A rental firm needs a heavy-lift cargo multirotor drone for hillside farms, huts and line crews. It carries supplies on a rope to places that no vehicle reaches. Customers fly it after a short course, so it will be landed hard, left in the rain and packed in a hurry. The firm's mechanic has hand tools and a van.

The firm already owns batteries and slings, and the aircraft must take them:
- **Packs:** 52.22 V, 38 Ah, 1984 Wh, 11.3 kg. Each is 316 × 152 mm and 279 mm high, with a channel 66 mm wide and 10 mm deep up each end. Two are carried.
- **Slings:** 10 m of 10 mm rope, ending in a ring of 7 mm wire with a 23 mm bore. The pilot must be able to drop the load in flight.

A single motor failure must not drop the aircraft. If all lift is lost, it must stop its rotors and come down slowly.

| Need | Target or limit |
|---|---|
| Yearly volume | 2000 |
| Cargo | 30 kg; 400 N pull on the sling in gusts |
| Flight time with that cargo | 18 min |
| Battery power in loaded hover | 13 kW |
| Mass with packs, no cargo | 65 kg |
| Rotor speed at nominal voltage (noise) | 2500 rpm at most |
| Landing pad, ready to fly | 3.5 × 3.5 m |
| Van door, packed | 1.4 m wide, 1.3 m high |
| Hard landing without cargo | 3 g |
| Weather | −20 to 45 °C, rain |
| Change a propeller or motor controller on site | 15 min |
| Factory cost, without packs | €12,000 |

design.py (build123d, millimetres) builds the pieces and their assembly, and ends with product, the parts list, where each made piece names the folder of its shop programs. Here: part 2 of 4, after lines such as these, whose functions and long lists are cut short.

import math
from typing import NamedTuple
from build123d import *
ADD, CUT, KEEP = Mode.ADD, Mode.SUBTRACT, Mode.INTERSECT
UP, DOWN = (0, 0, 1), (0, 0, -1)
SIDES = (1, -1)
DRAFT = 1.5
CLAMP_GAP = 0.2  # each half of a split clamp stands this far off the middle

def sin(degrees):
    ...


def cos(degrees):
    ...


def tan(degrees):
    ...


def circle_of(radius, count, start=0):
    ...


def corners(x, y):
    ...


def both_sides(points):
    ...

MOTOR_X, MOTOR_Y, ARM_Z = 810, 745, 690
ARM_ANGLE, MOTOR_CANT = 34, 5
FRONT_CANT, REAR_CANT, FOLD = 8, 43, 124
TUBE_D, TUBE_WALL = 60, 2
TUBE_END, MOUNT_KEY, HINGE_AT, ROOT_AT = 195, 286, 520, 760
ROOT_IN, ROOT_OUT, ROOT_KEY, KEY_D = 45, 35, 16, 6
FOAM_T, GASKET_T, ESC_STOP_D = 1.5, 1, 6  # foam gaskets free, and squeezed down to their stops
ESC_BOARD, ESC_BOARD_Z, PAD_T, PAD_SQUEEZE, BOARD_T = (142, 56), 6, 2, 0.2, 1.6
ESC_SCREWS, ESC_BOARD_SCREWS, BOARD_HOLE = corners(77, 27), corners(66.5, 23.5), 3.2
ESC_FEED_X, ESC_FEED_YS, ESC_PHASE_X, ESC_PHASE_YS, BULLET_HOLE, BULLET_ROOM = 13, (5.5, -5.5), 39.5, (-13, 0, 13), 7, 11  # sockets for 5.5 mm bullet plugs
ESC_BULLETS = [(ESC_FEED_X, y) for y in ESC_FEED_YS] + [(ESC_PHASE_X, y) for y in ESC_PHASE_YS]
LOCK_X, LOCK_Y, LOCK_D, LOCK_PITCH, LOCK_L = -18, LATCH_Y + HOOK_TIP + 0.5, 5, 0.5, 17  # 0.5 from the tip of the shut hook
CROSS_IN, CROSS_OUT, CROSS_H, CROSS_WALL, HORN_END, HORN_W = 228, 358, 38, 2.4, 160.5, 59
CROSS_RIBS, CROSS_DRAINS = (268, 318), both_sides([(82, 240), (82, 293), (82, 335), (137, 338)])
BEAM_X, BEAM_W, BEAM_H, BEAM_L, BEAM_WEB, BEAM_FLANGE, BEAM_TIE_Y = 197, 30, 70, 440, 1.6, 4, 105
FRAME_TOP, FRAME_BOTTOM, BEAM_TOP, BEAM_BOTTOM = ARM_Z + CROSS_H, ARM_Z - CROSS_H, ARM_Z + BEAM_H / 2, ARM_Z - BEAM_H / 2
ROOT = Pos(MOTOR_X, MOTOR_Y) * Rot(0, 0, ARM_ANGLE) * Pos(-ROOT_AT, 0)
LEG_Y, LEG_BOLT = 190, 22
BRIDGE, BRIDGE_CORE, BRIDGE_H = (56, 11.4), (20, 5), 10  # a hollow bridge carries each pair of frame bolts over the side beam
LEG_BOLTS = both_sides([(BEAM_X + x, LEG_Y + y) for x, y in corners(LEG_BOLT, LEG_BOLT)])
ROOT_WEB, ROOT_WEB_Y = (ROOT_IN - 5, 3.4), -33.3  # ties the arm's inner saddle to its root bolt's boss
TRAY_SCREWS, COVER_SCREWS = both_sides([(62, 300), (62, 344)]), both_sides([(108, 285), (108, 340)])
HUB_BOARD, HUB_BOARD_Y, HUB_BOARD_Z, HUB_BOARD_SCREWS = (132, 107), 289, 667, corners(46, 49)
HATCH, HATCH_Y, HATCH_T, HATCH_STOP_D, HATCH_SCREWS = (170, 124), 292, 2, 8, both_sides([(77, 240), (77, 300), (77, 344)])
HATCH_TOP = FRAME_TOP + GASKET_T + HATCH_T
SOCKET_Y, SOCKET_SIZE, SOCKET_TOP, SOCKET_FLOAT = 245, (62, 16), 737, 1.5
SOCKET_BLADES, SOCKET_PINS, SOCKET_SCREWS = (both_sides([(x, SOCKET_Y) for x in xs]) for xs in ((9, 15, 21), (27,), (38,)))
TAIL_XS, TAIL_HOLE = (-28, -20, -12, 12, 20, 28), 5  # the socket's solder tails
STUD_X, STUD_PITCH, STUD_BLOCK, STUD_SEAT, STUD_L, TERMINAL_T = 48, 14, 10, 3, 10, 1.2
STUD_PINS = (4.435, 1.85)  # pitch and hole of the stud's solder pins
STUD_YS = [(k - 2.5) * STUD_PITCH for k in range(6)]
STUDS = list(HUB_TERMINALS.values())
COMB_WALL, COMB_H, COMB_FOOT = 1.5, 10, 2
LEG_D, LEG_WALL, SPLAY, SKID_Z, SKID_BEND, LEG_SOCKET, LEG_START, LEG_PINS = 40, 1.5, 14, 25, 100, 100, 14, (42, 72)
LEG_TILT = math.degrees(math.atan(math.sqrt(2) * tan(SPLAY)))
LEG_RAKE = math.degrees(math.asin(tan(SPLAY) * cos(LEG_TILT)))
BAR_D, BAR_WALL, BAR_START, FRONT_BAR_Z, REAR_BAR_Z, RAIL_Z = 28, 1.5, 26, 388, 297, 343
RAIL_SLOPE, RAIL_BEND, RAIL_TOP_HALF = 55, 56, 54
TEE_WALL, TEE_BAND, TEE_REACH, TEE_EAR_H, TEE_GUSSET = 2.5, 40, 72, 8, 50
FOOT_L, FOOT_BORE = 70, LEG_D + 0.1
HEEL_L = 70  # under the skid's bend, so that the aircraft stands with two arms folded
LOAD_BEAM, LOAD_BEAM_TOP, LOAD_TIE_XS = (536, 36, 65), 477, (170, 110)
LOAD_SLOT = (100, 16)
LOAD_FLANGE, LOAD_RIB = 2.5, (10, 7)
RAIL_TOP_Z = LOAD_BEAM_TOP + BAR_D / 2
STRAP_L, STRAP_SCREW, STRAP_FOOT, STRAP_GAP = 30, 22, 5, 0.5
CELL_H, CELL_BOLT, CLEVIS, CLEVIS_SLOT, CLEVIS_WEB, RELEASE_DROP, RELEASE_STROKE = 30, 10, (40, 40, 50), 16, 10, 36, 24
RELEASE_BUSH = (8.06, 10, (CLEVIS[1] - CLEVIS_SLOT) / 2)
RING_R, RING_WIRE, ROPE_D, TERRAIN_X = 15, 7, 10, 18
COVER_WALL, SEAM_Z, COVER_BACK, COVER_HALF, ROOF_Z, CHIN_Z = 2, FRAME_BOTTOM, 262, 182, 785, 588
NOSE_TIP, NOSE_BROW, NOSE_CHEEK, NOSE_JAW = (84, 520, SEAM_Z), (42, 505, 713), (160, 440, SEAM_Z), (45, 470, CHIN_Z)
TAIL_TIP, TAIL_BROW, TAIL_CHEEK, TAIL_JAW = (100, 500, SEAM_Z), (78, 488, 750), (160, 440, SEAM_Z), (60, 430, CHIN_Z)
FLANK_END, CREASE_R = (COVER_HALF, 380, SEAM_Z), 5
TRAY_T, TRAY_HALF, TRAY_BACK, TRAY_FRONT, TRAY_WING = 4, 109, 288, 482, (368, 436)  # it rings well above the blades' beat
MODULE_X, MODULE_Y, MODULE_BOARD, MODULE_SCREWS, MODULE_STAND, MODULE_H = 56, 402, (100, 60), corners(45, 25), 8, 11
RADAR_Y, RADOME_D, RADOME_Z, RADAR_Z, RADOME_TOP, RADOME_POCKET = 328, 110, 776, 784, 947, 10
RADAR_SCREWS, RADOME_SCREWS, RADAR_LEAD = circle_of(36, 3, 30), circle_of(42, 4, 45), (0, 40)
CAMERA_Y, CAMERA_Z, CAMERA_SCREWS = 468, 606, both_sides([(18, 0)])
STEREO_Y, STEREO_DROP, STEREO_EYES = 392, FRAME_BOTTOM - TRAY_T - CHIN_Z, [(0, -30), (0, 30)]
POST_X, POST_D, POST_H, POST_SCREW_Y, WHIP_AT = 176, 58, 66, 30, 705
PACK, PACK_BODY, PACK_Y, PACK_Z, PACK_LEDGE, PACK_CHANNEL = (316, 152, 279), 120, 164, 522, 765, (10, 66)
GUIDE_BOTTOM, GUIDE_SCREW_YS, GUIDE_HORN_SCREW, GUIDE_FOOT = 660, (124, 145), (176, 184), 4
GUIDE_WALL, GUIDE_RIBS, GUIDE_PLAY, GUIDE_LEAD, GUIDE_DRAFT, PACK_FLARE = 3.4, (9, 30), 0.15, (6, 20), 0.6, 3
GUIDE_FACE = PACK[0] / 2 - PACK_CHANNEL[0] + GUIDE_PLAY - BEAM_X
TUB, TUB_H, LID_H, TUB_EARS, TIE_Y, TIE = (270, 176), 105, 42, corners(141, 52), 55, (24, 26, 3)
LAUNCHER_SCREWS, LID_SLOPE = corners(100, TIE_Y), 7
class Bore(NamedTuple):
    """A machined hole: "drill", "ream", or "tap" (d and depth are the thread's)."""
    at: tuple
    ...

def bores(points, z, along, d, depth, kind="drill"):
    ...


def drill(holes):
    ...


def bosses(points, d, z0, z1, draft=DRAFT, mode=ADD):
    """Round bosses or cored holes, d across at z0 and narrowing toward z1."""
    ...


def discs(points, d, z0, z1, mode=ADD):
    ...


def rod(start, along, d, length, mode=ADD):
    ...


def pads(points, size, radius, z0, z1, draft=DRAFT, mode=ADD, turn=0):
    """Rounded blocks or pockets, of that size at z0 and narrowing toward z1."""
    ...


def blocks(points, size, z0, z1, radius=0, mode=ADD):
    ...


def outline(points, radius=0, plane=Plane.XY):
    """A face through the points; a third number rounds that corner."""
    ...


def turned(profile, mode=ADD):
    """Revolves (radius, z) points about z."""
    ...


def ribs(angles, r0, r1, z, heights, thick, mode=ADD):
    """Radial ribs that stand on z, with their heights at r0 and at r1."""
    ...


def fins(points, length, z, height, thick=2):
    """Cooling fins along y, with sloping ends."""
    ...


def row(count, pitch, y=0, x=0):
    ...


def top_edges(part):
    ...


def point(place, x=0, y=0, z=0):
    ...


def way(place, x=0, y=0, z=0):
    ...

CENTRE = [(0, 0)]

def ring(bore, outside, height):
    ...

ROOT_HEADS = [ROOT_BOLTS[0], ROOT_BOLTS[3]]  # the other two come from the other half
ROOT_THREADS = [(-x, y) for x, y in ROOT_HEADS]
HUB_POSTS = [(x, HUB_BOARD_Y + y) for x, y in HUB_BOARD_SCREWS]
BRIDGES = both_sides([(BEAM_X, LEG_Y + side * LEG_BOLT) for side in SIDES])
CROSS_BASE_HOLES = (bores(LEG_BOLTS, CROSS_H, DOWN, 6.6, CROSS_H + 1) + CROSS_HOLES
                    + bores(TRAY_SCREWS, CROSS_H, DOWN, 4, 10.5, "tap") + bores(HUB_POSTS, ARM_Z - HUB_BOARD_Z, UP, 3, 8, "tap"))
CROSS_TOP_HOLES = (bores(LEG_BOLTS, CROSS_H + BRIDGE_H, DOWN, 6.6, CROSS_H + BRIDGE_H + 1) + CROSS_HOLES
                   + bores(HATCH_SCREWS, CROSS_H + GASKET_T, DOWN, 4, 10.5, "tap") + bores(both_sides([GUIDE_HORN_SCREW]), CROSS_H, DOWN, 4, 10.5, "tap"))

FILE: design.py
def cross_plan(inset=0):
    """The crossmember seen from above; its corners are cut square to the arms."""
    x, y, _ = (ROOT * Pos(-inset, 0)).position
    inner, outer, front = BEAM_X - HORN_W / 2 + inset, BEAM_X + HORN_W / 2 - inset, CROSS_OUT - inset
    right = [(inner, CROSS_IN + inset, 4 + inset), (inner, HORN_END + inset, 7.5 - inset), (outer, HORN_END + inset, 7.5 - inset),
             (outer, y - (outer - x) / tan(ARM_ANGLE), 14 - inset), (x - (front - y) * tan(ARM_ANGLE), front, 8 - inset)]
    return outline(right + [(-x, y, r) for x, y, r in reversed(right)])


def crossmember_skin():
    with BuildPart() as part:
        extrude(cross_plan(), CROSS_H, taper=DRAFT)
        fillet(top_edges(part), 2.5)
        with BuildPart():
            rod(point(ROOT, -3), way(ROOT, 1), TUBE_D + 10, ROOT_OUT + 4)
            pads([point(ROOT)[:2]], (2 * ROOT_OUT, 100), 0, 0, CROSS_H, mode=KEEP, turn=ARM_ANGLE)
            mirror(about=Plane.YZ)
    return part.part


def crossmember_shell():
    """What top and base share. Between them they clamp two arm tubes and the ends of both side beams."""
    ceiling, outward = CROSS_H - CROSS_WALL, way(ROOT, 1)
    with BuildPart() as part:
        add(crossmember_skin())
        with BuildPart(mode=CUT):
            extrude(cross_plan(CROSS_WALL), ceiling, taper=DRAFT)
            for x, y in corners(LEG_BOLT + 3, LEG_BOLT):
                pads([(BEAM_X + x, LEG_Y + y - 3 * (y < 0))], (18.6, 12.6 + 6 * (y < 0)), 5, CROSS_H, -1, 1, CUT)
            pads([point(ROOT, -4, 43)[:2]], (20, 20), 5, CROSS_H, -1, 1, CUT, ARM_ANGLE)
            pads([point(ROOT, -4, -39)[:2]], (20, 12.6), 5, CROSS_H, -1, 1, CUT, ARM_ANGLE)
            pads([point(ROOT, -2)[:2]], (7, 78), 0, CROSS_H, -1, 1, CUT, ARM_ANGLE)
            pads([point(ROOT, 4 - ROOT_IN, 21)[:2]], (5, 110), 1.5, CROSS_H, -1, 1, CUT, ARM_ANGLE)  # inner saddle
            pads([point(ROOT, -ROOT_IN / 2, ROOT_WEB_Y)[:2]], ROOT_WEB, 0, CROSS_H, -1, 1, CUT, ARM_ANGLE)
            bosses(COVER_SCREWS[::2], 9, CROSS_H, CROSS_H - 9, mode=CUT)
            pads([(BEAM_X, LEG_Y - 3)], (BEAM_W + 2, 66), 2, CROSS_H, BEAM_H / 2, mode=CUT)
            pads([(0, y) for y in CROSS_RIBS], (290, 2.4), 0, CROSS_H, CROSS_H - 9, mode=CUT)
        rod(point(ROOT, -ROOT_IN), outward, TUBE_D, ROOT_IN + ROOT_OUT + 2, CUT)
        bosses([point(ROOT, ROOT_KEY)[:2]], KEY_D - 0.1, TUBE_D / 2 + 1, TUBE_D / 2 - TUBE_WALL, 1)
        pads([(BEAM_X, HORN_END + 1)], (BEAM_W + 1.4, 8), 0, 0, BEAM_H / 2, 1, CUT)
        bosses([(BEAM_X, LEG_Y)], KEY_D - 0.1, BEAM_H / 2 + 1, BEAM_H / 2 - BEAM_FLANGE, 1)
        pads([(0, CROSS_OUT)], (100, 16), 0, 0, 24, 3, CUT)  # cable way to the avionics
        blocks([(200, 300)], (400, 400), CLAMP_GAP, 60, mode=KEEP)
        mirror(about=Plane.YZ)
        bosses(LEG_BOLTS + ROOT_HEADS, 6.1, 0, CROSS_H, 1, CUT)
        bosses(ROOT_THREADS, 4.5, 0, 20, 1, CUT)
        bosses(ROOT_THREADS, 6.4, CROSS_H, 25, 2, CUT)
    return part.part


def crossmember_base_casting():
    with BuildPart() as part:
        add(crossmember_shell())
        bosses(TRAY_SCREWS, 9, CROSS_H, CROSS_H - 9)
        bosses(HUB_POSTS, 7.6, CROSS_H, ARM_Z - HUB_BOARD_Z)
        bosses(CROSS_DRAINS, 4.5, CROSS_H - CROSS_WALL, CROSS_H, 5, CUT)
    return part.part


def bridge_cores():
    with BuildPart(mode=Mode.PRIVATE) as part:
        pads(BRIDGES, BRIDGE_CORE, 2, BEAM_H / 2, BEAM_H / 2 + BRIDGE_H, 3)
    return part.part


def crossmember_top_casting():
    """The power hub, its terminals and its fuses are reached, and lifted out, through the window."""
    with BuildPart() as part:
        add(crossmember_shell())
        pads(BRIDGES, BRIDGE, 5.5, BEAM_H / 2, CROSS_H + BRIDGE_H)
        add(bridge_cores(), mode=CUT)
        bosses(LEG_BOLTS, 5.8, CROSS_H + BRIDGE_H, CROSS_H, 3, CUT)
        bosses(HATCH_SCREWS, 9, CROSS_H, CROSS_H - 8)
        pads(both_sides([(GUIDE_HORN_SCREW[0] - 0.5, GUIDE_HORN_SCREW[1])]), (12.4, 9), 2, CROSS_H - 1, CROSS_H - 8)
        bosses(HATCH_SCREWS, HATCH_STOP_D, CROSS_H, CROSS_H + GASKET_T, 5)
        pads([(0, HUB_BOARD_Y)], [size + 3 for size in HUB_BOARD], 4, CROSS_H - 10, CROSS_H + 1, 3, CUT)
    return part.part


def drilled(casting, holes):
    with BuildPart() as part:
        add(casting)
        drill(holes)
    return part.part


def make_crossmember_base():
    return drilled(crossmember_base_casting(), CROSS_BASE_HOLES)


def make_crossmember_top():
    return drilled(crossmember_top_casting(), CROSS_TOP_HOLES)


HATCH_EDGE = [(x, HATCH_Y + y, 6) for x, y in corners(HATCH[0] / 2, HATCH[1] / 2)]
HATCH_SLOT, HATCH_GASKET_SLOT = ([(x, SOCKET_Y + y, 3 + play) for x, y in corners(SOCKET_SIZE[0] / 2 + play, SOCKET_SIZE[1] / 2 + play)] for play in (SOCKET_FLOAT, -0.5))


def hatch_sheet(slot, hole, thickness):
    with BuildPart() as part:
        extrude(outline(HATCH_EDGE), thickness)
        extrude(outline(slot), thickness, mode=CUT)
        discs(HATCH_SCREWS + SOCKET_SCREWS, hole, 0, thickness, CUT)
    return part.part


def make_hub_hatch():
    return hatch_sheet(HATCH_SLOT, 4.5, HATCH_T)


def make_hatch_gasket():
    """Hugs the battery socket and keeps drips off the hub, whose bay is vented and drained."""
    return hatch_sheet(HATCH_GASKET_SLOT, HATCH_STOP_D + 0.5, FOAM_T)


def box_section(width, height, web, flange):
    """Outside and inside of an extruded box."""
    return [(x, y, 2.5) for x, y in corners(width / 2, height / 2)], [(x, y, 1.5) for x, y in corners(width / 2 - web, height / 2 - flange)]


BEAM_SECTION = box_section(BEAM_W, BEAM_H, BEAM_WEB, BEAM_FLANGE)
BEAM_HOLES = (bores(both_sides([(y, 0) for y in (*GUIDE_SCREW_YS, POST_SCREW_Y)]), BEAM_H / 2, DOWN, 4, 6, "tap")
              + bores(both_sides([(TIE_Y, 0)]), -BEAM_H / 2, UP, 4, 6, "tap") + bores(corners(BEAM_TIE_Y, 7), -BEAM_H / 2, UP, 6, 5)
              + [Bore((0, 5, side * BEAM_H / 2), (0, 0, -side), 12, 5) for side in SIDES]
              + [hole for side in SIDES for hole in bores(both_sides([(LEG_Y, 0)]), side * BEAM_H / 2, (0, 0, -side), KEY_D, 5)])


def box_beam(section, length, holes):
    with BuildPart() as part:
        extrude(outline(section[0], plane=Plane.YZ), length / 2, both=True)
        extrude(outline(section[1], plane=Plane.YZ), length / 2, both=True, mode=CUT)
        drill(holes)
    return part.part


def make_side_beam():
    return box_beam(BEAM_SECTION, BEAM_L, BEAM_HOLES)


TIE_L = 2 * BEAM_X + BEAM_W
TIE_SECTION = [(-TIE[0] / 2, 0, 1), (TIE[0] / 2, 0, 1), (TIE[0] / 2, -TIE[1], 0.5), (TIE[0] / 2 - TIE[2], -TIE[1], 0.5), (TIE[0] / 2 - TIE[2], -TIE[2], 1),
               (TIE[2] - TIE[0] / 2, -TIE[2], 1), (TIE[2] - TIE[0] / 2, -TIE[1], 0.5), (-TIE[0] / 2, -TIE[1], 0.5)]
TIE_HOLES = bores(both_sides([(BEAM_X, 0)]), 0, DOWN, 4.5, 4) + bores(both_sides([(LAUNCHER_SCREWS[0][0], 0)]), 0, DOWN, 5.5, 4)


def make_cross_tie():
    """Carries the launcher. The opening parachute pulls it up against both side beams."""
    with BuildPart() as part:
        extrude(outline(TIE_SECTION, plane=Plane.YZ), TIE_L / 2, both=True)
        drill(TIE_HOLES)
    return part.part


def horn_foot(hand):
    """Middle and size of the guide's foot on the crossmember."""
    return (GUIDE_HORN_SCREW[0] - BEAM_X - 8, hand * (GUIDE_HORN_SCREW[1] - PACK_Y + 1)), (30, 22)


def battery_guide(hand):
    """A ribbed tongue that runs in the pack's end channel, about the top of the beam beside the pack's middle.
    One foot stands on the beam and one on the crossmember, and the ribs below them lean on both."""
    top, bottom, horn = PACK_LEDGE - BEAM_TOP, GUIDE_BOTTOM - BEAM_TOP, FRAME_TOP - BEAM_TOP
    face, half = GUIDE_FACE, PACK_CHANNEL[1] / 2 - GUIDE_PLAY
    lead, shoulder, lean = GUIDE_LEAD[0], top - GUIDE_LEAD[1], tan(GUIDE_DRAFT)
    screws = [(0, hand * (y - PACK_Y)) for y in GUIDE_SCREW_YS]
    drafted = [(side * (GUIDE_WALL / 2 - abs(z) * lean), z) for side in SIDES for z in (bottom, 0, top)[::side]]

    def wall(edge):
        return Solid.extrude(outline(edge, plane=Plane.XZ.offset(5)), (0, 10, 0)) & Solid.extrude(outline(drafted, plane=Plane.YZ.offset(-60)), (120, 0, 0))

    with BuildPart() as part:
        add(Pos(face + lead, 0) * Rot(0, 0, 90) * wall([(side * y, z) for side in SIDES for y, z in [(half, bottom), (half, shoulder), (half - lead, top)][::side]]))
        for side, back, sole, toe in ((-1, -BEAM_W / 2 - GUIDE_PLAY, 0, 11), (1, -HORN_W / 2 - GUIDE_PLAY, horn, -16)):
            for y, crown in zip(GUIDE_RIBS, (top, shoulder + 2)):
                heel = [(back, sole + GUIDE_FOOT)] if side > 0 and crown == top else [(toe - 0.2, sole + GUIDE_FOOT + 1), (toe, sole + 1), (back, sole + 1)]
                add(Pos(0, hand * side * y) * wall([(face, bottom), (face, crown - GUIDE_LEAD[1]), (face + lead - 1, crown), (face + lead + 3, crown), *heel, (back + bottom * lean, bottom)]))
        pads([(-12, (screws[0][1] + screws[1][1]) / 2 + hand * 2.5)], (52, 42), 3, 0, GUIDE_FOOT)
        middle, size = horn_foot(hand)
        pads([middle], size, 1.5, horn, horn + GUIDE_FOOT)
        bosses(screws, 4.7, GUIDE_FOOT, 0, mode=CUT)
        bosses([(GUIDE_HORN_SCREW[0] - BEAM_X, hand * (GUIDE_HORN_SCREW[1] - PACK_Y))], 5.2, horn + GUIDE_FOOT, horn, mode=CUT)
    return part.part


def make_battery_guide_a():
    return battery_guide(1)


def make_battery_guide_b():
    return battery_guide(-1)


def make_battery_pack():
    """The rear pack: its head overhangs the blade socket, and a sprung barb in each end channel catches under the guide."""
    half, floor, top = PACK[0] / 2, PACK[0] / 2 - PACK_CHANNEL[0], PACK_Z + PACK[2]
    with BuildPart() as part:
        blocks([(0, PACK_Y)], (PACK[0] - 4, PACK_BODY - 4), PACK_Z + 2, top - 16, 8)
        blocks([(0, PACK_Y + (PACK[1] - PACK_BODY) / 2)], PACK[:2], SOCKET_TOP + 1, top - 14, 10)
        chamfer(top_edges(part), 5)
        blocks([(x, PACK_Y + y) for x, y in corners(half - 19, PACK_BODY / 2 - 12)], (38, 24), PACK_Z, PACK_Z + 34, 7)  # corner bumpers
        blocks([(x, PACK_Y + y) for x, y in corners(118, PACK_BODY / 2)], (9, 18), PACK_Z + 12, SOCKET_TOP - 8, mode=CUT)
        blocks([(0, PACK_Y + PACK_BODY / 2)], (7, 18), PACK_Z + 22, PACK_Z + 40, mode=CUT)  # vent
        blocks(row(19, 12, PACK_Y - PACK_BODY / 2), (7, 10), PACK_Z + 36, SOCKET_TOP - 30, mode=CUT)  # cooling ribs
        blocks(both_sides([(half, PACK_Y)]), (2 * PACK_CHANNEL[0], PACK_CHANNEL[1]), PACK_Z, PACK_LEDGE, mode=CUT)
        for z in range(PACK_Z + 10, GUIDE_BOTTOM - 30, 20):
            blocks([(side * floor, PACK_Y + y) for side in SIDES for y in (-21, 0, 21)], (10, 18), z, z + 17, mode=CUT)
        blocks(both_sides([(floor, PACK_Y)]), (12, 26), GUIDE_BOTTOM - 10, GUIDE_BOTTOM + 50, mode=CUT)
        for side in SIDES:
            barb = [(floor - 1.5, 51), (floor, 51), (floor, -0.1), (floor + 1.9, -0.1), (floor, -8), (floor - 1.5, -8)]
            extrude(outline([(side * x, GUIDE_BOTTOM + z) for x, z in barb], plane=Plane.XZ.offset(-PACK_Y)), 11, both=True)
        blocks([(0, PACK_Y)], (130, 76), top - 32, top, 10, CUT)
        handle = [(-88, -15), (-70, 0, 14), (70, 0, 14), (88, -15), (72, -15), (64, -8, 6), (-64, -8, 6), (-72, -15)]
        extrude(outline([(x, top + z, *r) for x, z, *r in handle], plane=Plane.XZ.offset(-PACK_Y)), 15, both=True)
        pads(both_sides([(half, PACK_Y)]), (2 * (PACK_CHANNEL[0] + PACK_FLARE), PACK_CHANNEL[1] + 2 * PACK_FLARE - 0.4), 0, PACK_Z + 2, PACK_Z + 10, 25, CUT)
        blocks(SOCKET_BLADES + [(0, SOCKET_Y)], (2.4, 13), SOCKET_TOP, SOCKET_TOP + 22, mode=CUT)
        discs(SOCKET_PINS, 5.2, SOCKET_TOP, SOCKET_TOP + 32, CUT)
    return part.part


def make_battery_socket():
    """The housing is screwed under the hatch. Its insert floats, and two pointed pins set it to the pack; slack braids lead down to the hub."""
    board, housing = HUB_BOARD_Z + BOARD_T, FRAME_TOP - 14
    slack = [(0, board + 6), (0, board + 14), (5, (board + 6 + housing) / 2), (0, housing - 8), (0, housing)]
    with BuildPart() as part:
        blocks([(0, SOCKET_Y)], (2 * TAIL_XS[-1] + 10, 12), board, board + 6, 2)
        for x, width in ((-TAIL_XS[-2], 22), (0, 8), (TAIL_XS[-2], 22)):
            extrude(outline([(SOCKET_Y + y + side * 1.5, z) for side in SIDES for y, z in slack[::side]], plane=Plane.YZ.offset(x)), width / 2, both=True)
        blocks([(0, SOCKET_Y)], (SOCKET_SIZE[0] + 8, SOCKET_SIZE[1] + 4.5), housing, FRAME_TOP, 3)
        discs(SOCKET_SCREWS, HATCH_STOP_D, housing, FRAME_TOP + GASKET_T)
        blocks([(0, SOCKET_Y)], SOCKET_SIZE, FRAME_TOP, SOCKET_TOP, 3)
        blocks(SOCKET_BLADES, (2, 12), SOCKET_TOP, SOCKET_TOP + 20)
        blocks([(0, SOCKET_Y)], (2, 12), SOCKET_TOP, SOCKET_TOP + 12)  # signal contacts, which mate last
        discs(SOCKET_PINS, 5, SOCKET_TOP, SOCKET_TOP + 23)
        bosses(SOCKET_PINS, 5, SOCKET_TOP + 23, SOCKET_TOP + 30, 15)
        discs(SOCKET_SCREWS, 4, FRAME_TOP - 9, FRAME_TOP + GASKET_T, CUT)
    return part.part


def make_terminal_comb():
    """Walls between the cable lugs of one side of the hub, which also keep them from turning."""
    back, depth = STUD_X - 8, 22
    feet = [at for at in HUB_BOARD_SCREWS if at[0] > 0]
    with BuildPart() as part:
        pads([(back, 0)], (COMB_WALL, len(STUD_YS) * STUD_PITCH + COMB_WALL), 0, 0, COMB_H, 1)
        pads([(back + depth / 2, y) for y, _ in row(len(STUD_YS) + 1, STUD_PITCH)], (depth, COMB_WALL), 0, 0, COMB_H, 1)
        pads([(x, y - math.copysign(1.5, y)) for x, y in feet], (10, 11), 0.6, 0, COMB_FOOT, 1)
        bosses(feet, 3.5, COMB_FOOT, 0, 3, CUT)
    return part.part


# Parachute

TUB_RIM, CLIP_D = tuple(size + 2 * TUB_H * tan(DRAFT) for size in TUB), 3
TUB_LIP = [size + 7 for size in TUB_RIM]


def tub_body(inset):
    with BuildPart() as part:
        pads(CENTRE, [size - 2 * inset for size in TUB_RIM], 16 - inset, TUB_H, inset)
        fillet(part.faces().sort_by(Axis.Z)[0].edges(), 5 - inset)
    return part.part


def make_parachute_tub():
    with BuildPart() as part:
        add(tub_body(0))
        pads(CENTRE, TUB_LIP, 19.5, TUB_H, TUB_H - COVER_WALL)
        bosses(TUB_EARS, 8, TUB_H, TUB_H - 12)
        pads([(x * 0.975, y + step) for x, y in TUB_EARS for step in (-9, 0, 9)], (7, 2.4), 0, TUB_H, TUB_H - 55, 0.6)
        add(tub_body(COVER_WALL), mode=CUT)
        discs(TUB_EARS, CLIP_D, TUB_H, TUB_H - 9, CUT)
        bosses(LAUNCHER_SCREWS, 5.8, COVER_WALL, 0, 3, CUT)
        bosses(CENTRE, 16, COVER_WALL, 0, 3, CUT)
    return part.part


def lid_body(inset):
    """The lid's roof rises toward the tail."""
    with BuildPart() as part:
        pads(CENTRE, [size - 2 * inset for size in TUB_RIM], 16 - inset, 0, LID_H + 10, 4)
        split(bisect_by=Plane((0, TUB[1] / 2, LID_H - inset), z_dir=(0, -sin(LID_SLOPE), cos(LID_SLOPE))), keep=Keep.BOTTOM)
        fillet(top_edges(part), 7 - inset)
    return part.part


def make_parachute_lid():
    with BuildPart() as part:
        add(lid_body(0))
        pads(CENTRE, TUB_LIP, 19.5, 0, COVER_WALL)
        pads([(x * 0.99, y) for x, y in TUB_EARS], (12, 22), 3, 0, 2.5)
        pads([(x * 0.975, y + step) for x, y in TUB_EARS for step in (-9, 9)], (7, 2), 0, 0, 15, 1)
        add(lid_body(COVER_WALL), mode=CUT)
        bosses(TUB_EARS, CLIP_D + 0.4, 2.5, 0, 2, CUT)
    return part.part


def make_lid_clip():
    """Barbs drawn as fitted. The canopy pushes the lid off them."""
    barbs = [corner for z in (-4, -6, -8) for corner in ((1, z), (CLIP_D / 2 + 0.02, z), (CLIP_D / 2 + 0.02, z - 0.8), (1, z - 1.6))]
    with BuildPart() as part:
        turned([(0, 1.5), (3.5, 1.5, 1), (3.5, 0), (CLIP_D / 2, 0), (CLIP_D / 2, -2.4), (1, -3), *barbs, (0, -9.6)])
    return part.part


def make_parachute_launcher():
    with BuildPart() as part:
        blocks(CENTRE, (224, 134), 0, 10, 12)
        discs(CENTRE, 70, 10, 26)
        discs(CENTRE, 10, 0, -6)
        discs(LAUNCHER_SCREWS, 5, 0, 10, CUT)
    return part.part


def make_parachute_canopy():
    """Packed to fill the tub and the lid."""
    with BuildPart() as part:
        blocks(CENTRE, (TUB[0] - 7, TUB[1] - 7), 10, TUB_H + LID_H, 20)
        split(bisect_by=Plane((0, TUB[1] / 2, TUB_H + LID_H - 3 * COVER_WALL), z_dir=(0, -sin(LID_SLOPE), cos(LID_SLOPE))), keep=Keep.BOTTOM)
        fillet(top_edges(part) + part.faces().sort_by(Axis.Z)[0].edges(), 12)
        discs(CENTRE, 72, 10, 26, CUT)
    return part.part


# Landing gear

def leg_spread(z):
    """How far a leg has moved out at that height, both sideways and lengthwise."""
    return (FRAME_BOTTOM - z) * tan(SPLAY)


BRACKET_TOP = Rot(0, LEG_TILT, 0)
BRACKET_FLANGE = 7
BRACKET_HOLES = ([Bore(point(BRACKET_TOP, x, y), way(BRACKET_TOP, z=-1), 6, 9.5, "tap") for x, y in circle_of(LEG_BOLT * math.sqrt(2), 4)]
                 + [Bore((0, 27, -down), (0, -1, 0), 5.5, 55) for down in LEG_PINS])


def bracket_casting():
    """Along the leg, which leaves toward -z; the flange lies level in the aircraft."""
    with BuildPart() as part:
        pads(CENTRE, (64, 64), 9, 16, -26, turn=45)
        split(bisect_by=Plane(BRACKET_TOP).offset(-BRACKET_FLANGE))
        bosses(CENTRE, LEG_D + 9, 16, -LEG_SOCKET, 1)
        ribs(range(45, 360, 90), 20, 30.5, 16, (-LEG_SOCKET - 12, -50), 6.4)
        split(bisect_by=Plane(BRACKET_TOP), keep=Keep.BOTTOM)
        bosses(CENTRE, LEG_D - 0.3, -LEG_SOCKET, -LEG_START, 0.8, CUT)
        bosses(CENTRE, LEG_D - 2, 16, -LEG_START, 1.5, CUT)
    return part.part


def make_leg_bracket():
    with BuildPart() as part:
        add(bracket_casting())
        discs(CENTRE, LEG_D + 0.3, -LEG_SOCKET, -LEG_START, CUT)
        drill(BRACKET_HOLES)
    return part.part


def bent_tube(path, bend, d, wall):
    with BuildPart() as part:
        with BuildLine() as line:
            FilletPolyline(*path, radius=bend)
        with BuildSketch(Plane((*path[0], 0), x_dir=UP, z_dir=Vector(path[1]) - Vector(path[0]))):
            Circle(d / 2)
            Circle(d / 2 - wall, mode=CUT)
        sweep(path=line.wire())
    return part.part


def side_plane(side):
    """The sloping plane of one side's legs: x lengthwise, y up the slope from the underside of the frame."""
    return Rot(0, 0, 90 - 90 * side) * Plane((BEAM_X, 0, FRAME_BOTTOM), (0, 1, 0), (cos(SPLAY), 0, sin(SPLAY))).location


def up_slope(z):
    return (z - FRAME_BOTTOM) / cos(SPLAY)


def leg_place(sx, sy):
    return Pos(sx * BEAM_X, sy * LEG_Y, FRAME_BOTTOM) * Rot(0, 0, math.degrees(math.atan2(sy, sx))) * Rot(0, -LEG_TILT, 0)


def mirrored_path(half):
    return [(-x, y) for x, y in half] + half[::-1]


SKID_PATH = mirrored_path([(LEG_Y + LEG_START * sin(LEG_RAKE), -LEG_START * cos(LEG_RAKE)), (LEG_Y + leg_spread(SKID_Z), up_slope(SKID_Z))])
FOOT_Y = LEG_Y + leg_spread(SKID_Z) - SKID_BEND * tan(45 + LEG_RAKE / 2) - FOOT_L / 2  # at the ends of the straight runner
SKID_HOLES = [Bore(point(leg, 0, 21, -down), way(leg, y=-1), 5.5, 43) for leg in (side_plane(1).inverse() * leg_place(1, sy) for sy in SIDES) for down in LEG_PINS]
RAIL_RUN = (up_slope(RAIL_TOP_Z) - up_slope(RAIL_Z)) / tan(RAIL_SLOPE)
RAIL_PATH = mirrored_path([(LEG_Y + leg_spread(RAIL_Z) - BAR_START, up_slope(RAIL_Z)), (RAIL_TOP_HALF + RAIL_RUN, up_slope(RAIL_Z)), (RAIL_TOP_HALF, up_slope(RAIL_TOP_Z))])


def make_skid():
    with BuildPart() as part:
        add(bent_tube(SKID_PATH, SKID_BEND, LEG_D, LEG_WALL))
        drill(SKID_HOLES)
    return part.part


def make_side_rail():
    return bent_tube(RAIL_PATH, RAIL_BEND, BAR_D, BAR_WALL)


def bar_length(z):
    return round(2 * (BEAM_X + leg_spread(z) - BAR_START))


def make_front_crossbar():
    return ring(BAR_D - 2 * BAR_WALL, BAR_D, bar_length(FRONT_BAR_Z))


def make_rear_crossbar():
    return ring(BAR_D - 2 * BAR_WALL, BAR_D, bar_length(REAR_BAR_Z))


def tee_ears(hand):
    return [(-27.5 * cos(LEG_RAKE), hand * 27.5 * sin(LEG_RAKE)), (40, 21.5), (40, -21.5)]


TEE_A_HOLES, TEE_B_HOLES = bores(tee_ears(1), TEE_EAR_H, DOWN, 4.5, TEE_EAR_H + 1), bores(tee_ears(-1), TEE_EAR_H, DOWN, 4, TEE_EAR_H + 2, "tap")


def tee_casting(hand):
    """Half a tee clamp: the bar leaves along x, the leg runs up toward hand times y."""
    leg, turn = Vector(sin(LEG_RAKE), hand * cos(LEG_RAKE), 0), -hand * LEG_RAKE
    toe, heel = (tuple(point(Rot(0, 0, turn), LEG_D / 2 + TEE_WALL + 0.5, -hand * down)[:2]) for down in (TEE_GUSSET, 5))
    with BuildPart() as part:
        rod(leg * -TEE_BAND, leg, LEG_D + 2 * TEE_WALL, 2 * TEE_BAND)
        pads(CENTRE, (80, TEE_BAND), 0, 0, 30, 2, KEEP, turn)
        with BuildPart():
            rod((0, 0, 0), (1, 0, 0), BAR_D + 2 * TEE_WALL, TEE_REACH + 1)
            pads(CENTRE, (2 * TEE_REACH, 80), 0, 0, 30, 2, KEEP)
        extrude(outline([(16, hand * 15), (38, hand * 27, 4), (TEE_REACH - 3, hand * 15), (TEE_REACH - 3, -hand * 15), (*toe, 3), heel]), 2.5, taper=2)
        pads([(40, 0)], (10, 53), 4.8, 0, TEE_EAR_H, 2)
        pads([(-22.5 * cos(LEG_RAKE), hand * 22.5 * sin(LEG_RAKE))], (20, 10), 4.8, 0, TEE_EAR_H, 2, turn=turn)
        rod(leg * -TEE_BAND, leg, LEG_D, 2 * TEE_BAND, CUT)
        rod((0, 0, 0), (1, 0, 0), BAR_D, TEE_REACH + 2, CUT)
        split(bisect_by=Plane.XY.offset(CLAMP_GAP))
    return part.part


def make_tee_half_a():
    return drilled(tee_casting(1), TEE_A_HOLES)


def make_tee_half_b():
    return drilled(tee_casting(-1), TEE_B_HOLES)


def make_foot():
    """A ribbed rubber sleeve, open along its top, that springs over the skid and is bonded to it. Its lower half runs on as a heel under the bend."""
    end = FOOT_L / 2 + HEEL_L
    with BuildPart() as part:
        turned([(FOOT_BORE / 2, -FOOT_L / 2), (SKID_Z, -FOOT_L / 2, 2.5), (SKID_Z, end, 2.5), (0, end), (0, FOOT_L / 2), (FOOT_BORE / 2, FOOT_L / 2)])
        blocks([(0, SKID_Z)], (3 * SKID_Z, 2 * SKID_Z), FOOT_L / 2, end, mode=CUT)
        with BuildSketch(Plane.XY.offset(FOOT_L / 2)):
            Circle(FOOT_BORE / 2)
        revolve(axis=Axis((0, SKID_BEND, FOOT_L / 2), (-1, 0, 0)), revolution_arc=90, mode=CUT)
        for z in (-FOOT_L / 6, FOOT_L / 6):
            turned([(SKID_Z - 1, z - 1), (SKID_Z + 1, z - 3), (SKID_Z + 1, z + 3), (SKID_Z - 1, z + 1)], CUT)
        blocks([(0, SKID_Z)], (6, 20), -FOOT_L, FOOT_L, mode=CUT)
    return part.part


# Sling

RAIL_TOP_X = BEAM_X + leg_spread(RAIL_TOP_Z)
LOAD_OUTSIDE, LOAD_VOID = box_section(*LOAD_BEAM[1:], BEAM_WEB, LOAD_FLANGE)
# A rib under the top flange takes the straps' threads
LOAD_SECTION = LOAD_OUTSIDE, LOAD_VOID[:3] + [(side * LOAD_RIB[0] / 2, LOAD_BEAM[2] / 2 - depth, 1.5) for side in (-1, 1) for depth in (LOAD_RIB[1], LOAD_FLANGE)[::side]] + LOAD_VOID[3:]
LOAD_HOLES = (bores(both_sides([(RAIL_TOP_X + side * STRAP_SCREW, 0) for side in SIDES]), LOAD_BEAM[2] / 2, DOWN, 5, LOAD_RIB[1] + 2, "tap")
              + [Bore((x, -LOAD_BEAM[1] / 2, side * 6), (0, 1, 0), 5, 3) for x in LOAD_TIE_XS for side in SIDES]
              + [hole for side, d in zip(SIDES, (11.5, 6.6)) for hole in bores(both_sides([(CELL_BOLT, 0)]), side * LOAD_BEAM[2] / 2, (0, 0, -side), d, LOAD_RIB[1] + 1)])


def make_load_beam():
    with BuildPart() as part:
        add(box_beam(LOAD_SECTION, LOAD_BEAM[0], LOAD_HOLES))
        with BuildSketch(Plane.XZ.offset(LOAD_BEAM[1] / 2)):
            SlotOverall(*LOAD_SLOT)
        extrude(amount=-2 * BEAM_WEB, mode=CUT)
    return part.part


BOLT_SLEEVE = (7, 11, LOAD_BEAM[2] - LOAD_FLANGE)


def make_bolt_sleeve():
    return ring(*BOLT_SLEEVE)


STRAP_SEAT = STRAP_GAP + STRAP_FOOT - BAR_D / 2
STRAP_HOLES = bores([(0, side * STRAP_SCREW) for side in SIDES], STRAP_SEAT, DOWN, 5.5, STRAP_FOOT + 1)


def strap_section():
    r, sole = BAR_D / 2, STRAP_GAP - BAR_D / 2
    half = [(r, r, r - 0.1), (r, sole, 0.5), (STRAP_SCREW + 7, sole, 0.5), (STRAP_SCREW + 7, STRAP_SEAT, 1), (r + 3, STRAP_SEAT, 0.5), (r + 3, r + 3, r + 2.9)]
    return half + [(-x, y, radius) for x, y, radius in reversed(half)]


def make_tube_strap():
    with BuildPart() as part:
        extrude(outline(strap_section(), plane=Plane.YZ), STRAP_L / 2, both=True)
        drill(STRAP_HOLES)
    return part.part


CLEVIS_SECTION = [(side * y, z, r) for side in SIDES for y, z, r in
                  [(CLEVIS[1] / 2, 0, 1), (CLEVIS[1] / 2, -CLEVIS[2], 2), (CLEVIS_SLOT / 2, -CLEVIS[2], 2), (CLEVIS_SLOT / 2, -CLEVIS_WEB, 1)][::side]]
RELEASE_SCREW = 15
CLEVIS_HOLES = ([Bore((0, 0, 0), DOWN, 9, CLEVIS_WEB + 1), Bore((0, CLEVIS[1] / 2, -RELEASE_DROP), (0, -1, 0), RELEASE_BUSH[1], CLEVIS[1] + 1, "ream")]
                + [Bore((side * RELEASE_SCREW, CLEVIS[1] / 2, -RELEASE_DROP), (0, -1, 0), 3, 8.5, "tap") for side in SIDES])


def make_sling_clevis():
    with BuildPart() as part:
        extrude(outline(CLEVIS_SECTION, plane=Plane.YZ), CLEVIS[0] / 2, both=True)
        drill(CLEVIS_HOLES)
    return part.part


def make_load_cell():
    with BuildPart() as part:
        turned([(0, 0), (13, 0), (13, 4), (25, 4, 2), (25, CELL_H, 2), (0, CELL_H)])
        discs(CENTRE, 8, 0, 14, CUT)
        discs(both_sides([(CELL_BOLT, 0)]), 6, CELL_H - 13, CELL_H, CUT)
    return part.part


RELEASE_L = 110


def make_release_actuator():
    with BuildPart() as part:
        blocks([(0, -8)], (CLEVIS[0], 40), 0, 3, 3)
        blocks([(0, -8)], (22, 40), 3, RELEASE_L, 6)
        discs(CENTRE, 8.1, 0, 16 + RELEASE_STROKE, CUT)
        discs(both_sides([(RELEASE_SCREW, 0)]), 3.4, 0, 3, CUT)
    return part.part

def make_release_pin():
    """Under 400 N it takes 430 N at most to draw: dry steel in the ring, PTFE in the cheeks."""
    tip = -RELEASE_BUSH[2] - RELEASE_STROKE
    with BuildPart() as part:
        turned([(0, tip), (3, tip), (4, tip + 1), (4, 16), (0, 16)])
    return part.part


def make_rope_ring():
    with BuildPart() as part:
        Torus(RING_R, RING_WIRE / 2)
    return part.part


def make_cargo_hook():
    with BuildPart() as part:
        with BuildLine() as line:
            FilletPolyline((0, -14), (0, -36), (-24, -62), (-24, -108), (24, -108), (24, -70), radius=20)
        with BuildSketch(Plane((0, -14, 0), z_dir=(0, -1, 0))):
            Circle(6)
        sweep(path=line.wire())
        Torus(13, 4.5)
        rod((1, -28, 0), (23, -46, 0), 4, 50)  # keeper
    return part.part


def make_flood_lamp():
    """Hangs under the front crossbar; ten lenses face -y."""
    with BuildPart() as part:
        extrude(outline([(x, z - 37, 6) for x, z in corners(44, 22)], plane=Plane.XZ), 20, both=True)
        blocks(CENTRE, (STRAP_L + 14, 58), -16, 0, 4)
        blocks(row(9, 8, 20), (4, 16), -60, -20, mode=CUT)
        for x, z in row(5, 15, -29) + row(5, 15, -45):
            add(Solid.make_cone(6, 2.5, 4, Plane((x, -20, z), z_dir=(0, 1, 0))), mode=CUT)
        discs([(0, side * STRAP_SCREW) for side in SIDES], 5, -10, 0, CUT)
    return part.part


def make_terrain_radar():
    with BuildPart() as part:
        blocks(CENTRE, (34, 60), -38, 0, 8)
        fillet(part.faces().sort_by(Axis.Z)[0].edges(), 6)
        discs([(0, side * STRAP_SCREW) for side in SIDES], 5, -10, 0, CUT)
    return part.part


# Covers

def lengthwise(a, b):
    """A facet that runs along y through two (x, z) points."""
    return (a[0], 300, a[1]), (a[0], 400, a[1]), (b[0], 300, b[1])


def crosswise(a, b):
    """A facet that runs along x through two (y, z) points."""
    return (0, *a), (100, *a), (0, *b)


def hood_facets(tip, brow, cheek, crown):
    return [crosswise(tip[1:], brow[1:]), (tip, brow, cheek), crosswise(brow[1:], (crown, ROOF_Z)), (cheek, FLANK_END, (cheek[0], 384, 710)),
            lengthwise((COVER_HALF, SEAM_Z), (178, 738)), lengthwise((178, 738), (70, ROOF_Z)), lengthwise((0, ROOF_Z), (70, ROOF_Z)),
            crosswise((COVER_BACK, SEAM_Z), (COVER_BACK + 5, ROOF_Z))]


def chin_facets(tip, jaw, cheek):
    return [crosswise(tip[1:], jaw[1:]), (tip, jaw, cheek), (cheek, FLANK_END, (cheek[0] - 8, cheek[1], CHIN_Z)),
            lengthwise((COVER_HALF, SEAM_Z), (181, 643)), lengthwise((181, 643), (130, 614)), lengthwise((130, 614), (50, CHIN_Z)),
            lengthwise((0, CHIN_Z), (50, CHIN_Z)), crosswise((COVER_BACK, SEAM_Z), (COVER_BACK + 4, CHIN_Z))]


NOSE_HOOD, NOSE_CHIN = hood_facets(NOSE_TIP, NOSE_BROW, NOSE_CHEEK, 390), chin_facets(NOSE_TIP, NOSE_JAW, NOSE_CHEEK)
TAIL_HOOD, TAIL_CHIN = hood_facets(TAIL_TIP, TAIL_BROW, TAIL_CHEEK, 450), chin_facets(TAIL_TIP, TAIL_JAW, TAIL_CHEEK)


def faceted(facets, side, inset=0):
    """What the facets enclose above (side 1) or below the seam, with softened creases."""
    heart = Vector(0, 350, SEAM_Z + side * 20)
    with BuildPart() as part:
        blocks([(0, 400)], (500, 400), SEAM_Z - side * 4, SEAM_Z + side * 200)
        for facet in facets:
            for hand in SIDES:
                a, b, c = (Vector(hand * x, y, z) for x, y, z in facet)
                normal = (b - a).cross(c - a).normalized()
                if hand > 0 or abs(normal.X) > 0.01:
                    split(bisect_by=Plane(a, z_dir=normal if normal.dot(heart - a) > 0 else -normal).offset(CREASE_R))
        offset(amount=CREASE_R - inset, kind=Kind.ARC)
        split(bisect_by=Plane((0, 0, SEAM_Z), z_dir=(0, 0, side)))
    return part.part


def cover_skin(facets, side, inset=0):
    """The cover's outside (or, inset, its inside), with a well for each screw."""
    seat = ARM_Z + side * CROSS_H
    with BuildPart() as part:
        add(faceted(facets, side, inset))
        bosses(COVER_SCREWS, 10 + 2 * inset, seat + side * (COVER_WALL - inset), seat + side * 80, -1, CUT)
    return part.part


def cover_shell(facets, side):
    seat = ARM_Z + side * CROSS_H
    with BuildPart() as part:
        add(cover_skin(facets, side))
        add(cover_skin(facets, side, COVER_WALL), mode=CUT)
        if side > 0:
            extrude(Pos(0, 0, SEAM_Z) * cross_plan(-2), FRAME_TOP - SEAM_Z, taper=1, mode=CUT)
            pads([(0, COVER_BACK)], (HATCH[0] + 3, 20), 0, FRAME_TOP - 1, HATCH_TOP + 0.5, 3, CUT)
            for hand in SIDES:
                x, y, _ = point(ROOT, 20)
                pads([(hand * x, y)], (70, TUBE_D + 15), 0, SEAM_Z, FRAME_TOP - 1, 1, CUT, hand * ARM_ANGLE)
        else:
            pads([(0, COVER_BACK)], (170, 16), 0, SEAM_Z, SEAM_Z - 22, 3, CUT)  # cable way and vent
        bosses(COVER_SCREWS, 5, seat, seat + side * COVER_WALL, 3, CUT)
    return part.part


def make_nose_hood():
    with BuildPart() as part:
        add(cover_shell(NOSE_HOOD, 1))
        bosses([(0, RADAR_Y)], RADOME_D + 2, ROOF_Z - 4, ROOF_Z + 1, 3, CUT)
    return part.part


def make_nose_chin():
    with BuildPart() as part:
        add(cover_shell(NOSE_CHIN, -1))
        pads([(0, CAMERA_Y + 2)], (68, 58), 5, CAMERA_Z + 26, CHIN_Z - 1, 3, CUT)
        bosses([(x, STEREO_Y + y) for x, y in STEREO_EYES], 16, CHIN_Z + 3, CHIN_Z - 1, 3, CUT)
    return part.part


def make_tail_hood():
    return cover_shell(TAIL_HOOD, 1)


def make_tail_chin():
    with BuildPart() as part:
        add(cover_shell(TAIL_CHIN, -1))
        pads(row(7, 12, 350), (4, 90), 1.8, CHIN_Z + 3, CHIN_Z - 1, 3, CUT)  # vents and drain
    return part.part


# Sensors and avionics

PEDESTAL_SCREWS = [(x, y - RADAR_Y) for x, y in HATCH_SCREWS[2:]]
PEDESTAL_FOOT, PEDESTAL_TOP, PEDESTAL_SPIGOT = 3, 2.5, RADOME_D / 2 - COVER_WALL - 0.3
PEDESTAL_PROFILE = [(0, HATCH_TOP), (RADOME_D / 2 + 1, HATCH_TOP), (RADOME_D / 2, RADOME_Z), (PEDESTAL_SPIGOT, RADOME_Z), (PEDESTAL_SPIGOT - 0.3, RADAR_Z), (0, RADAR_Z)]


def make_radar_pedestal():
    r, spigot = RADOME_D / 2, PEDESTAL_SPIGOT
    (x, near), (_, far) = PEDESTAL_SCREWS[::2]
    with BuildPart() as part:
        turned(PEDESTAL_PROFILE)
        pads([(0, (near + far) / 2)], (2 * x + 14, far - near + 16), 6, HATCH_TOP, HATCH_TOP + PEDESTAL_FOOT)
        turned([(0, HATCH_TOP), (r - 1.5, HATCH_TOP), (r - 2.5, RADOME_Z - 2.5), (spigot - 2.5, RADOME_Z - 1), (spigot - 2.8, RADAR_Z - PEDESTAL_TOP), (0, RADAR_Z - PEDESTAL_TOP)], CUT)
        bosses(PEDESTAL_SCREWS, 4.8, HATCH_TOP + PEDESTAL_FOOT, HATCH_TOP, 2, CUT)
        bosses(RADAR_SCREWS, 4.8, RADAR_Z - PEDESTAL_TOP, RADAR_Z, 2, CUT)
        bosses([RADAR_LEAD], 13, RADAR_Z - PEDESTAL_TOP, RADAR_Z, 2, CUT)
        pads([(0, r)], (40, 24), 0, HATCH_TOP, HATCH_TOP + 21, 3, CUT)
    return part.part


def radome_body(inset):
    with BuildPart() as part:
        turned([(0, RADOME_Z), (RADOME_D / 2 - inset, RADOME_Z), (RADOME_D / 2 - 2.5 - inset, RADOME_TOP - inset, 9 - inset), (0, RADOME_TOP - inset)])
        for k, at in enumerate(circle_of(52, 4, 45)):
            pads([at], (34 + 2 * inset, 14 + 2 * inset), 6 + inset, RADOME_TOP + 1, RADOME_TOP - RADOME_POCKET - inset, 3, CUT, 45 + 90 * k)
    return part.part


RADAR_TOP = RADOME_TOP - RADOME_POCKET - COVER_WALL


def make_radome():
    with BuildPart() as part:
        add(radome_body(0))
        add(radome_body(COVER_WALL), mode=CUT)
        bosses(RADOME_SCREWS, 3.6, RADAR_TOP, RADAR_TOP + COVER_WALL, 2, CUT)
    return part.part


def make_radome_seal():
    """Pushed down the radome: its lip is squeezed into the hood's hole, and its brim sheds the rain onto the roof."""
    r = RADOME_D / 2
    with BuildPart() as part:
        turned([(r - 0.1, -3), (r + 0.7, -3), (r + 1, -1.8), (r + 1, 0), (r + 4, 0), (r + 4, 0.8), (r + 0.6, 3), (r - 0.4, 3), (r - 0.3, -1.8)])
    return part.part


def make_radar():
    with BuildPart() as part:
        discs(CENTRE, 96, RADAR_Z, RADAR_Z + 30)
        blocks(CENTRE, (84, 30), RADAR_Z + 30, RADAR_TOP - 8, 4)
        discs(CENTRE, 96, RADAR_TOP - 8, RADAR_TOP)
        discs(RADAR_SCREWS, 4, RADAR_Z, RADAR_Z + 10, CUT)
        discs(RADOME_SCREWS, 3, RADAR_TOP - 8, RADAR_TOP, CUT)
    return part.part


MODULE_POSTS = [(side * MODULE_X + x, MODULE_Y + y) for side in SIDES for x, y in MODULE_SCREWS]
TRAY_HOLES = ([(13, (0, CAMERA_Y))] + [(22, p) for p in both_sides([(52, 453)])] + [(44, p) for p in both_sides([(MODULE_X + 8, MODULE_Y)])] + [(36, p) for p in both_sides([(24, 316)])])
TRAY_BORES = (bores(TRAY_SCREWS, TRAY_T, DOWN, 4.5, TRAY_T + 1) + bores(MODULE_POSTS, TRAY_T, DOWN, 3, TRAY_T + 1, "tap")
              + bores([(x, y) for x, _ in CAMERA_SCREWS for y in (CAMERA_Y, STEREO_Y)], TRAY_T, DOWN, 3.4, TRAY_T + 1))


def tray_outline():
    y0, y1 = TRAY_WING
    right = [(74, TRAY_BACK, 6), (74, y0 - 14, 6), (TRAY_HALF, y0, 6), (TRAY_HALF, y1, 6), (60, TRAY_FRONT, 8)]
    return right + [(-x, *rest) for x, *rest in reversed(right)]


def make_avionics_tray():
    with BuildPart() as part:
        extrude(outline(tray_outline()), TRAY_T)
        for d, at in TRAY_HOLES:
            discs([at], d, 0, TRAY_T, CUT)
        drill(TRAY_BORES)
    return part.part


def make_module_damper():
    """On four of these a module floats at 14 Hz, under the rotors' speed."""
    with BuildPart() as part:
        turned([(0, -TRAY_T), (1.5, -TRAY_T), (1.5, 0), (3.5, 0), (3.5, MODULE_STAND), (1.5, MODULE_STAND), (1.5, MODULE_STAND - 4), (0, MODULE_STAND - 4)])
    return part.part


MODULE_WINDOW, MODULE_WINDOW_Y = (79, 14), -21


def make_module_case():
    """A finned lid that stands on the board's corners; the sockets lie under its window."""
    length, width = MODULE_BOARD
    skirt = 2.5 - MODULE_STAND - BOARD_T
    with BuildPart() as part:
        pads(CENTRE, (length + 7, width + 7), 6, skirt, MODULE_H, 2)
        fillet(top_edges(part), 1.5)
        with BuildPart(mode=CUT):
            pads(CENTRE, (length + 3.4, width + 3.4), 4.2, skirt, MODULE_H - 1.8, 2.5)
            pads([(x * 1.07, y * 1.12) for x, y in MODULE_SCREWS], (13.5, 13.2), 3.6, MODULE_H, 0, 2.5, CUT)
        fins(row(12, 7, 10), 42, MODULE_H, 9)
        pads([(0, MODULE_WINDOW_Y)], MODULE_WINDOW, 3, MODULE_H - 2.5, MODULE_H + 1, 3, CUT)
        bosses(MODULE_SCREWS, 3.9, 0, MODULE_H, 2, CUT)
    return part.part


GIMBAL_TOP = FRAME_BOTTOM - TRAY_T - CAMERA_Z


def make_camera_gimbal():
    with BuildPart() as part:
        extrude(outline([(-13, GIMBAL_TOP), (13, GIMBAL_TOP), (13, -13, 12), (-13, -13, 12)], plane=Plane.YZ), 29, both=True)
        blocks(CENTRE, (39, 40), -20, 25, mode=CUT)
        rod((-25, 0, 0), (1, 0, 0), 8.1, 50, CUT)
        discs(CAMERA_SCREWS, 3, GIMBAL_TOP - 8, GIMBAL_TOP, CUT)
    return part.part


def make_camera_head():
    with BuildPart() as part:
        Box(38, 30, 30)
        fillet(part.edges().filter_by(Axis.X), 8)
        rod((-24.9, 0, 0), (1, 0, 0), 8, 49.8)
        rod((0, 14, 0), (0, 1, 0), 18, 6)
        rod((0, 18.5, 0), (0, 1, 0), 13, 2, CUT)
    return part.part


def make_stereo_camera():
    with BuildPart() as part:
        blocks(CENTRE, (46, 20), -40, 0, 4)
        blocks(CENTRE, (26, 84), 4 - STEREO_DROP, -38, 6)
        discs(STEREO_EYES, 14, -STEREO_DROP, 4 - STEREO_DROP)
        discs(STEREO_EYES, 10, -STEREO_DROP, 1 - STEREO_DROP, CUT)
        discs(CAMERA_SCREWS, 3, -8, 0, CUT)
    return part.part


def make_video_transmitter():
    with BuildPart() as part:
        blocks(CENTRE, (46, 60), -20, 0, 4)
        discs(CAMERA_SCREWS, 3, -8, 0, CUT)
    return part.part


POST_SCREWS = [(BEAM_X - POST_X, side * POST_SCREW_Y) for side in SIDES]
POST_FOOT = 3
POST_PROFILE = [(0, 0), (POST_D / 2, 0), (POST_D / 2 - 1, 44), (POST_D / 2 - 3, 46), (POST_D / 2 - 4, POST_H, 6), (0, POST_H)]


def make_antenna_post():
    r = POST_D / 2
    with BuildPart() as part:
        turned(POST_PROFILE)
        pads([(BEAM_X - POST_X, 0)], (24, 2 * POST_SCREW_Y + 14), 6, 0, POST_FOOT)
        turned([(0, 0), (r - 2, 0), (r - 3, 43), (r - 5, 45), (r - 6, POST_H - 2.5, 4), (0, POST_H - 2.5)], CUT)
        bosses(POST_SCREWS, 4.8, POST_FOOT, 0, 2, CUT)
        bosses(CENTRE, 10.5, POST_H - 2.5, POST_H, 2, CUT)
    return part.part


def make_rtk_antenna():
    with BuildPart() as part:
        turned([(0, -10), (5, -10), (5, 0), (12, 0), (12, 4), (10, 5), (9.5, 30, 3), (0, 30)])
    return part.part


SADDLE_REACH, WHIP_ELBOW, WHIP_BOOT, WHIP_L = 70, 20, 48, 110  # stalk and elbow


def make_antenna_saddle():
    """About the arm's axis, with z along the stalk, which holds the whip outside the lower rotor's disc."""
    with BuildPart() as part:
        rod((-20, 0, 0), (1, 0, 0), TUBE_D + 5, 40)
        pads(CENTRE, (36, 40), 5, 20, 40, 2, KEEP)
        bosses(CENTRE, 24, 26, SADDLE_REACH, 5)
        bosses(CENTRE, 19, 26, SADDLE_REACH - 4, 5, CUT)
        rod((-20, 0, 0), (1, 0, 0), TUBE_D + 0.1, 40, CUT)
        discs(CENTRE, 8, 30, SADDLE_REACH, CUT)
    return part.part


def make_whip_antenna():
    with BuildPart() as part:
        turned([(0, 8), (7, 8, 3), (7, -WHIP_BOOT), (4, -WHIP_BOOT - 8), (3.5, -WHIP_L, 2), (0, -WHIP_L)])
        rod((0, 0, 0), (0, 1, 0), 12, WHIP_ELBOW)
        rod((0, WHIP_ELBOW, 0), (0, 1, 0), 7.9, 6)
    return part.part


# Standard parts

def hex_socket(flats, top, depth):
    extrude(outline(circle_of(flats / 2 / cos(30), 6), plane=Plane.XY.offset(top)), -depth, mode=CUT)


def cap_screw(d, length):  # ISO 4762
    head, key = {3: (5.5, 2.5), 4: (7, 3), 5: (8.5, 4), 6: (10, 5), 8: (13, 6)}[d]
    with BuildPart() as part:
        turned([(0, -length), (d / 2, -length), (d / 2, 0), (head / 2, 0), (head / 2, d), (0, d)])
        hex_socket(key, d, d / 2)
    return part.part


def button_screw(d, length):  # ISO 7380
    head, key = {3: (5.7, 2), 4: (7.6, 2.5), 5: (9.5, 3), 8: (14, 5)}[d]
    with BuildPart() as part:
        turned([(0, -length), (d / 2, -length), (d / 2, 0), (head / 2, 0), (head / 2, 0.1 * d), (0.4 * head, 0.33 * d), (0.23 * head, 0.55 * d), (0, 0.55 * d)])
        hex_socket(key, 0.55 * d, 0.35 * d)
    return part.part


SHOULDER_SCREWS = {8: (13, 5.5, 4, 6, 11), 10: (16, 7, 5, 8, 13)}  # ISO 7379: head and its height, key, thread and its length


def shoulder_screw(d, length):
    head, height, key, stud, reach = SHOULDER_SCREWS[d]
    r = d / 2 - 0.015
    with BuildPart() as part:
        turned([(0, height), (head / 2, height, 0.8), (head / 2, 0), (r, 0), (r, -length), (stud / 2, -length), (stud / 2, -length - reach), (0, -length - reach)])
        hex_socket(key, height, 0.8 * key)
    return part.part


def nut(d, flats, height, collar=0):
    with BuildPart() as part:
        extrude(outline(circle_of(flats / 2 / cos(30), 6)), height)
        if collar:
            discs(CENTRE, 0.88 * flats, height, height + collar)
        discs(CENTRE, d, 0, height + collar, CUT)
    return part.part


def make_lock_sensor():
    """Behind the catch pin, where only a hook that has dropped home comes near. It is screwed to its gap once the catch pin is set."""
    with BuildPart() as part:
        discs(CENTRE, LOCK_D, 0, LOCK_L)
        chamfer(part.edges().filter_by(GeomType.CIRCLE), 0.5)
    return part.part


def make_terminal_stud():
    """The nut clamps the lug on the brass block, not on the board."""
    with BuildPart() as part:
        blocks(CENTRE, (STUD_BLOCK, STUD_BLOCK), 0, STUD_SEAT)
        discs(CENTRE, 5, STUD_SEAT, STUD_SEAT + STUD_L)
    return part.part


RIVET_GRIP = 5.3


def make_rivet():
    with BuildPart() as part:
        turned([(0, 2.2), (2, 1.6), (3.5, 0), (2, 0), (2, -RIVET_GRIP), (3.5, -RIVET_GRIP), (2, -RIVET_GRIP - 1.6), (0, -RIVET_GRIP - 2.2)])
    return part.part


# Bare boards

def bare_board(size, screws, *holes):
    with BuildPart() as part:
        blocks(CENTRE, size, 0, BOARD_T, 3)
        for points, d in ((screws, BOARD_HOLE), *holes):
            discs(points, d, 0, BOARD_T, CUT)
    return part.part


def make_esc_board():
    return bare_board(ESC_BOARD, ESC_BOARD_SCREWS, (ESC_BULLETS, BULLET_HOLE))


def make_hub_board():
    pins = [at for x, y in STUDS for step in (-1, 0, 1) for at in row(3, STUD_PINS[0], y + step * STUD_PINS[0], x)]
    return bare_board(HUB_BOARD, HUB_BOARD_SCREWS, ([(x, SOCKET_Y - HUB_BOARD_Y) for x in TAIL_XS], TAIL_HOLE), (pins, STUD_PINS[1]))


def make_module_board():
    return bare_board(MODULE_BOARD, MODULE_SCREWS)


# Layout: where each copy stands, what moves with it, and when it goes in

PLACES, BODIES = {}, {"frame": []}
JOINS, JOINTS, STOPS, SPRINGS, DRIVES = [], [], [], [], []
FLIP, HOME = Rot(180, 0, 0), Location()
NOSE, TAIL = Rot(0, 0, 180), HOME
STOWED, SPIN = {}, {}  # joint values with the blades folded; each rotor's way round


def place(piece, *places, body="frame"):
    """Lists copies of a piece and gives their names."""
    known = PLACES.setdefault(piece, [])
    names = [f"{piece}-{len(known) + k + 1}" for k in range(len(places))]
    known.extend(places)
    BODIES.setdefault(body, []).extend(names)
    return names


def last(piece):
    return f"{piece}-{len(PLACES[piece])}"


def spread(frame, points, z, turn=HOME):
    return [frame * Pos(x, y, z) * turn for x, y in points]


class Bench:
    """The steps that build one sub-assembly. Ways in are given in each copy's own axes."""

    def __init__(self, name, body="frame"):
        self.name, self.body, self.steps = name, body, []

    def put(self, piece, places, come=UP, travel=60, join=None, body=None):
        places = places if isinstance(places, list) else [places]
        names = place(piece, *places, body=body or self.body)
        self.step(names, way(places[0], *come), travel)
        if join:
            JOINS.extend([name, *join] for name in names)
        return names[0]

    def step(self, names, come, travel):
        self.steps.append({"put": names, "from": come, "travel": travel} if self.steps else {"put": names})

    def take(self, other, come, travel):
        self.steps += [{"group": other.name, "steps": other.steps}, {"put": ["@" + other.name], "from": come, "travel": travel}]


def hinge(name, on, frame, axis=UP, **more):
    JOINTS.append({"name": name, "type": "hinge", "on": on, "moves": name, "at": point(frame), "axis": way(frame, *axis), **more})


def arm_frame(sx, sy):
    return Pos(sx * MOTOR_X, sy * MOTOR_Y, ARM_Z) * Rot(0, 0, math.degrees(math.atan2(sy * sin(ARM_ANGLE), sx * cos(ARM_ANGLE))))


def hinge_roll(sx, sy):
    """The pins lean so that the rear arms fold over the front ones, past their highest point and down onto their stops."""
    return -sx * (REAR_CANT if sy > 0 else FRONT_CANT) + 180 * (sx == sy)


def hinge_frame(sx, sy):
    return arm_frame(sx, sy) * Pos(-HINGE_AT, 0) * Rot(hinge_roll(sx, sy), 0, 0)


def whip_frame(sx):
    """On a rear arm's axis, with -y toward the whip."""
    return arm_frame(sx, 1) * Pos(-WHIP_AT, 0) * Rot(0, 0, 90 - 90 * sx)


def mount_roll(sx, sy):
    return -sx * sy * MOTOR_CANT


def mount_frame(sx, sy, level=1):
    return arm_frame(sx, sy) * Rot(mount_roll(sx, sy) + 90 - 90 * level, 0, 0)
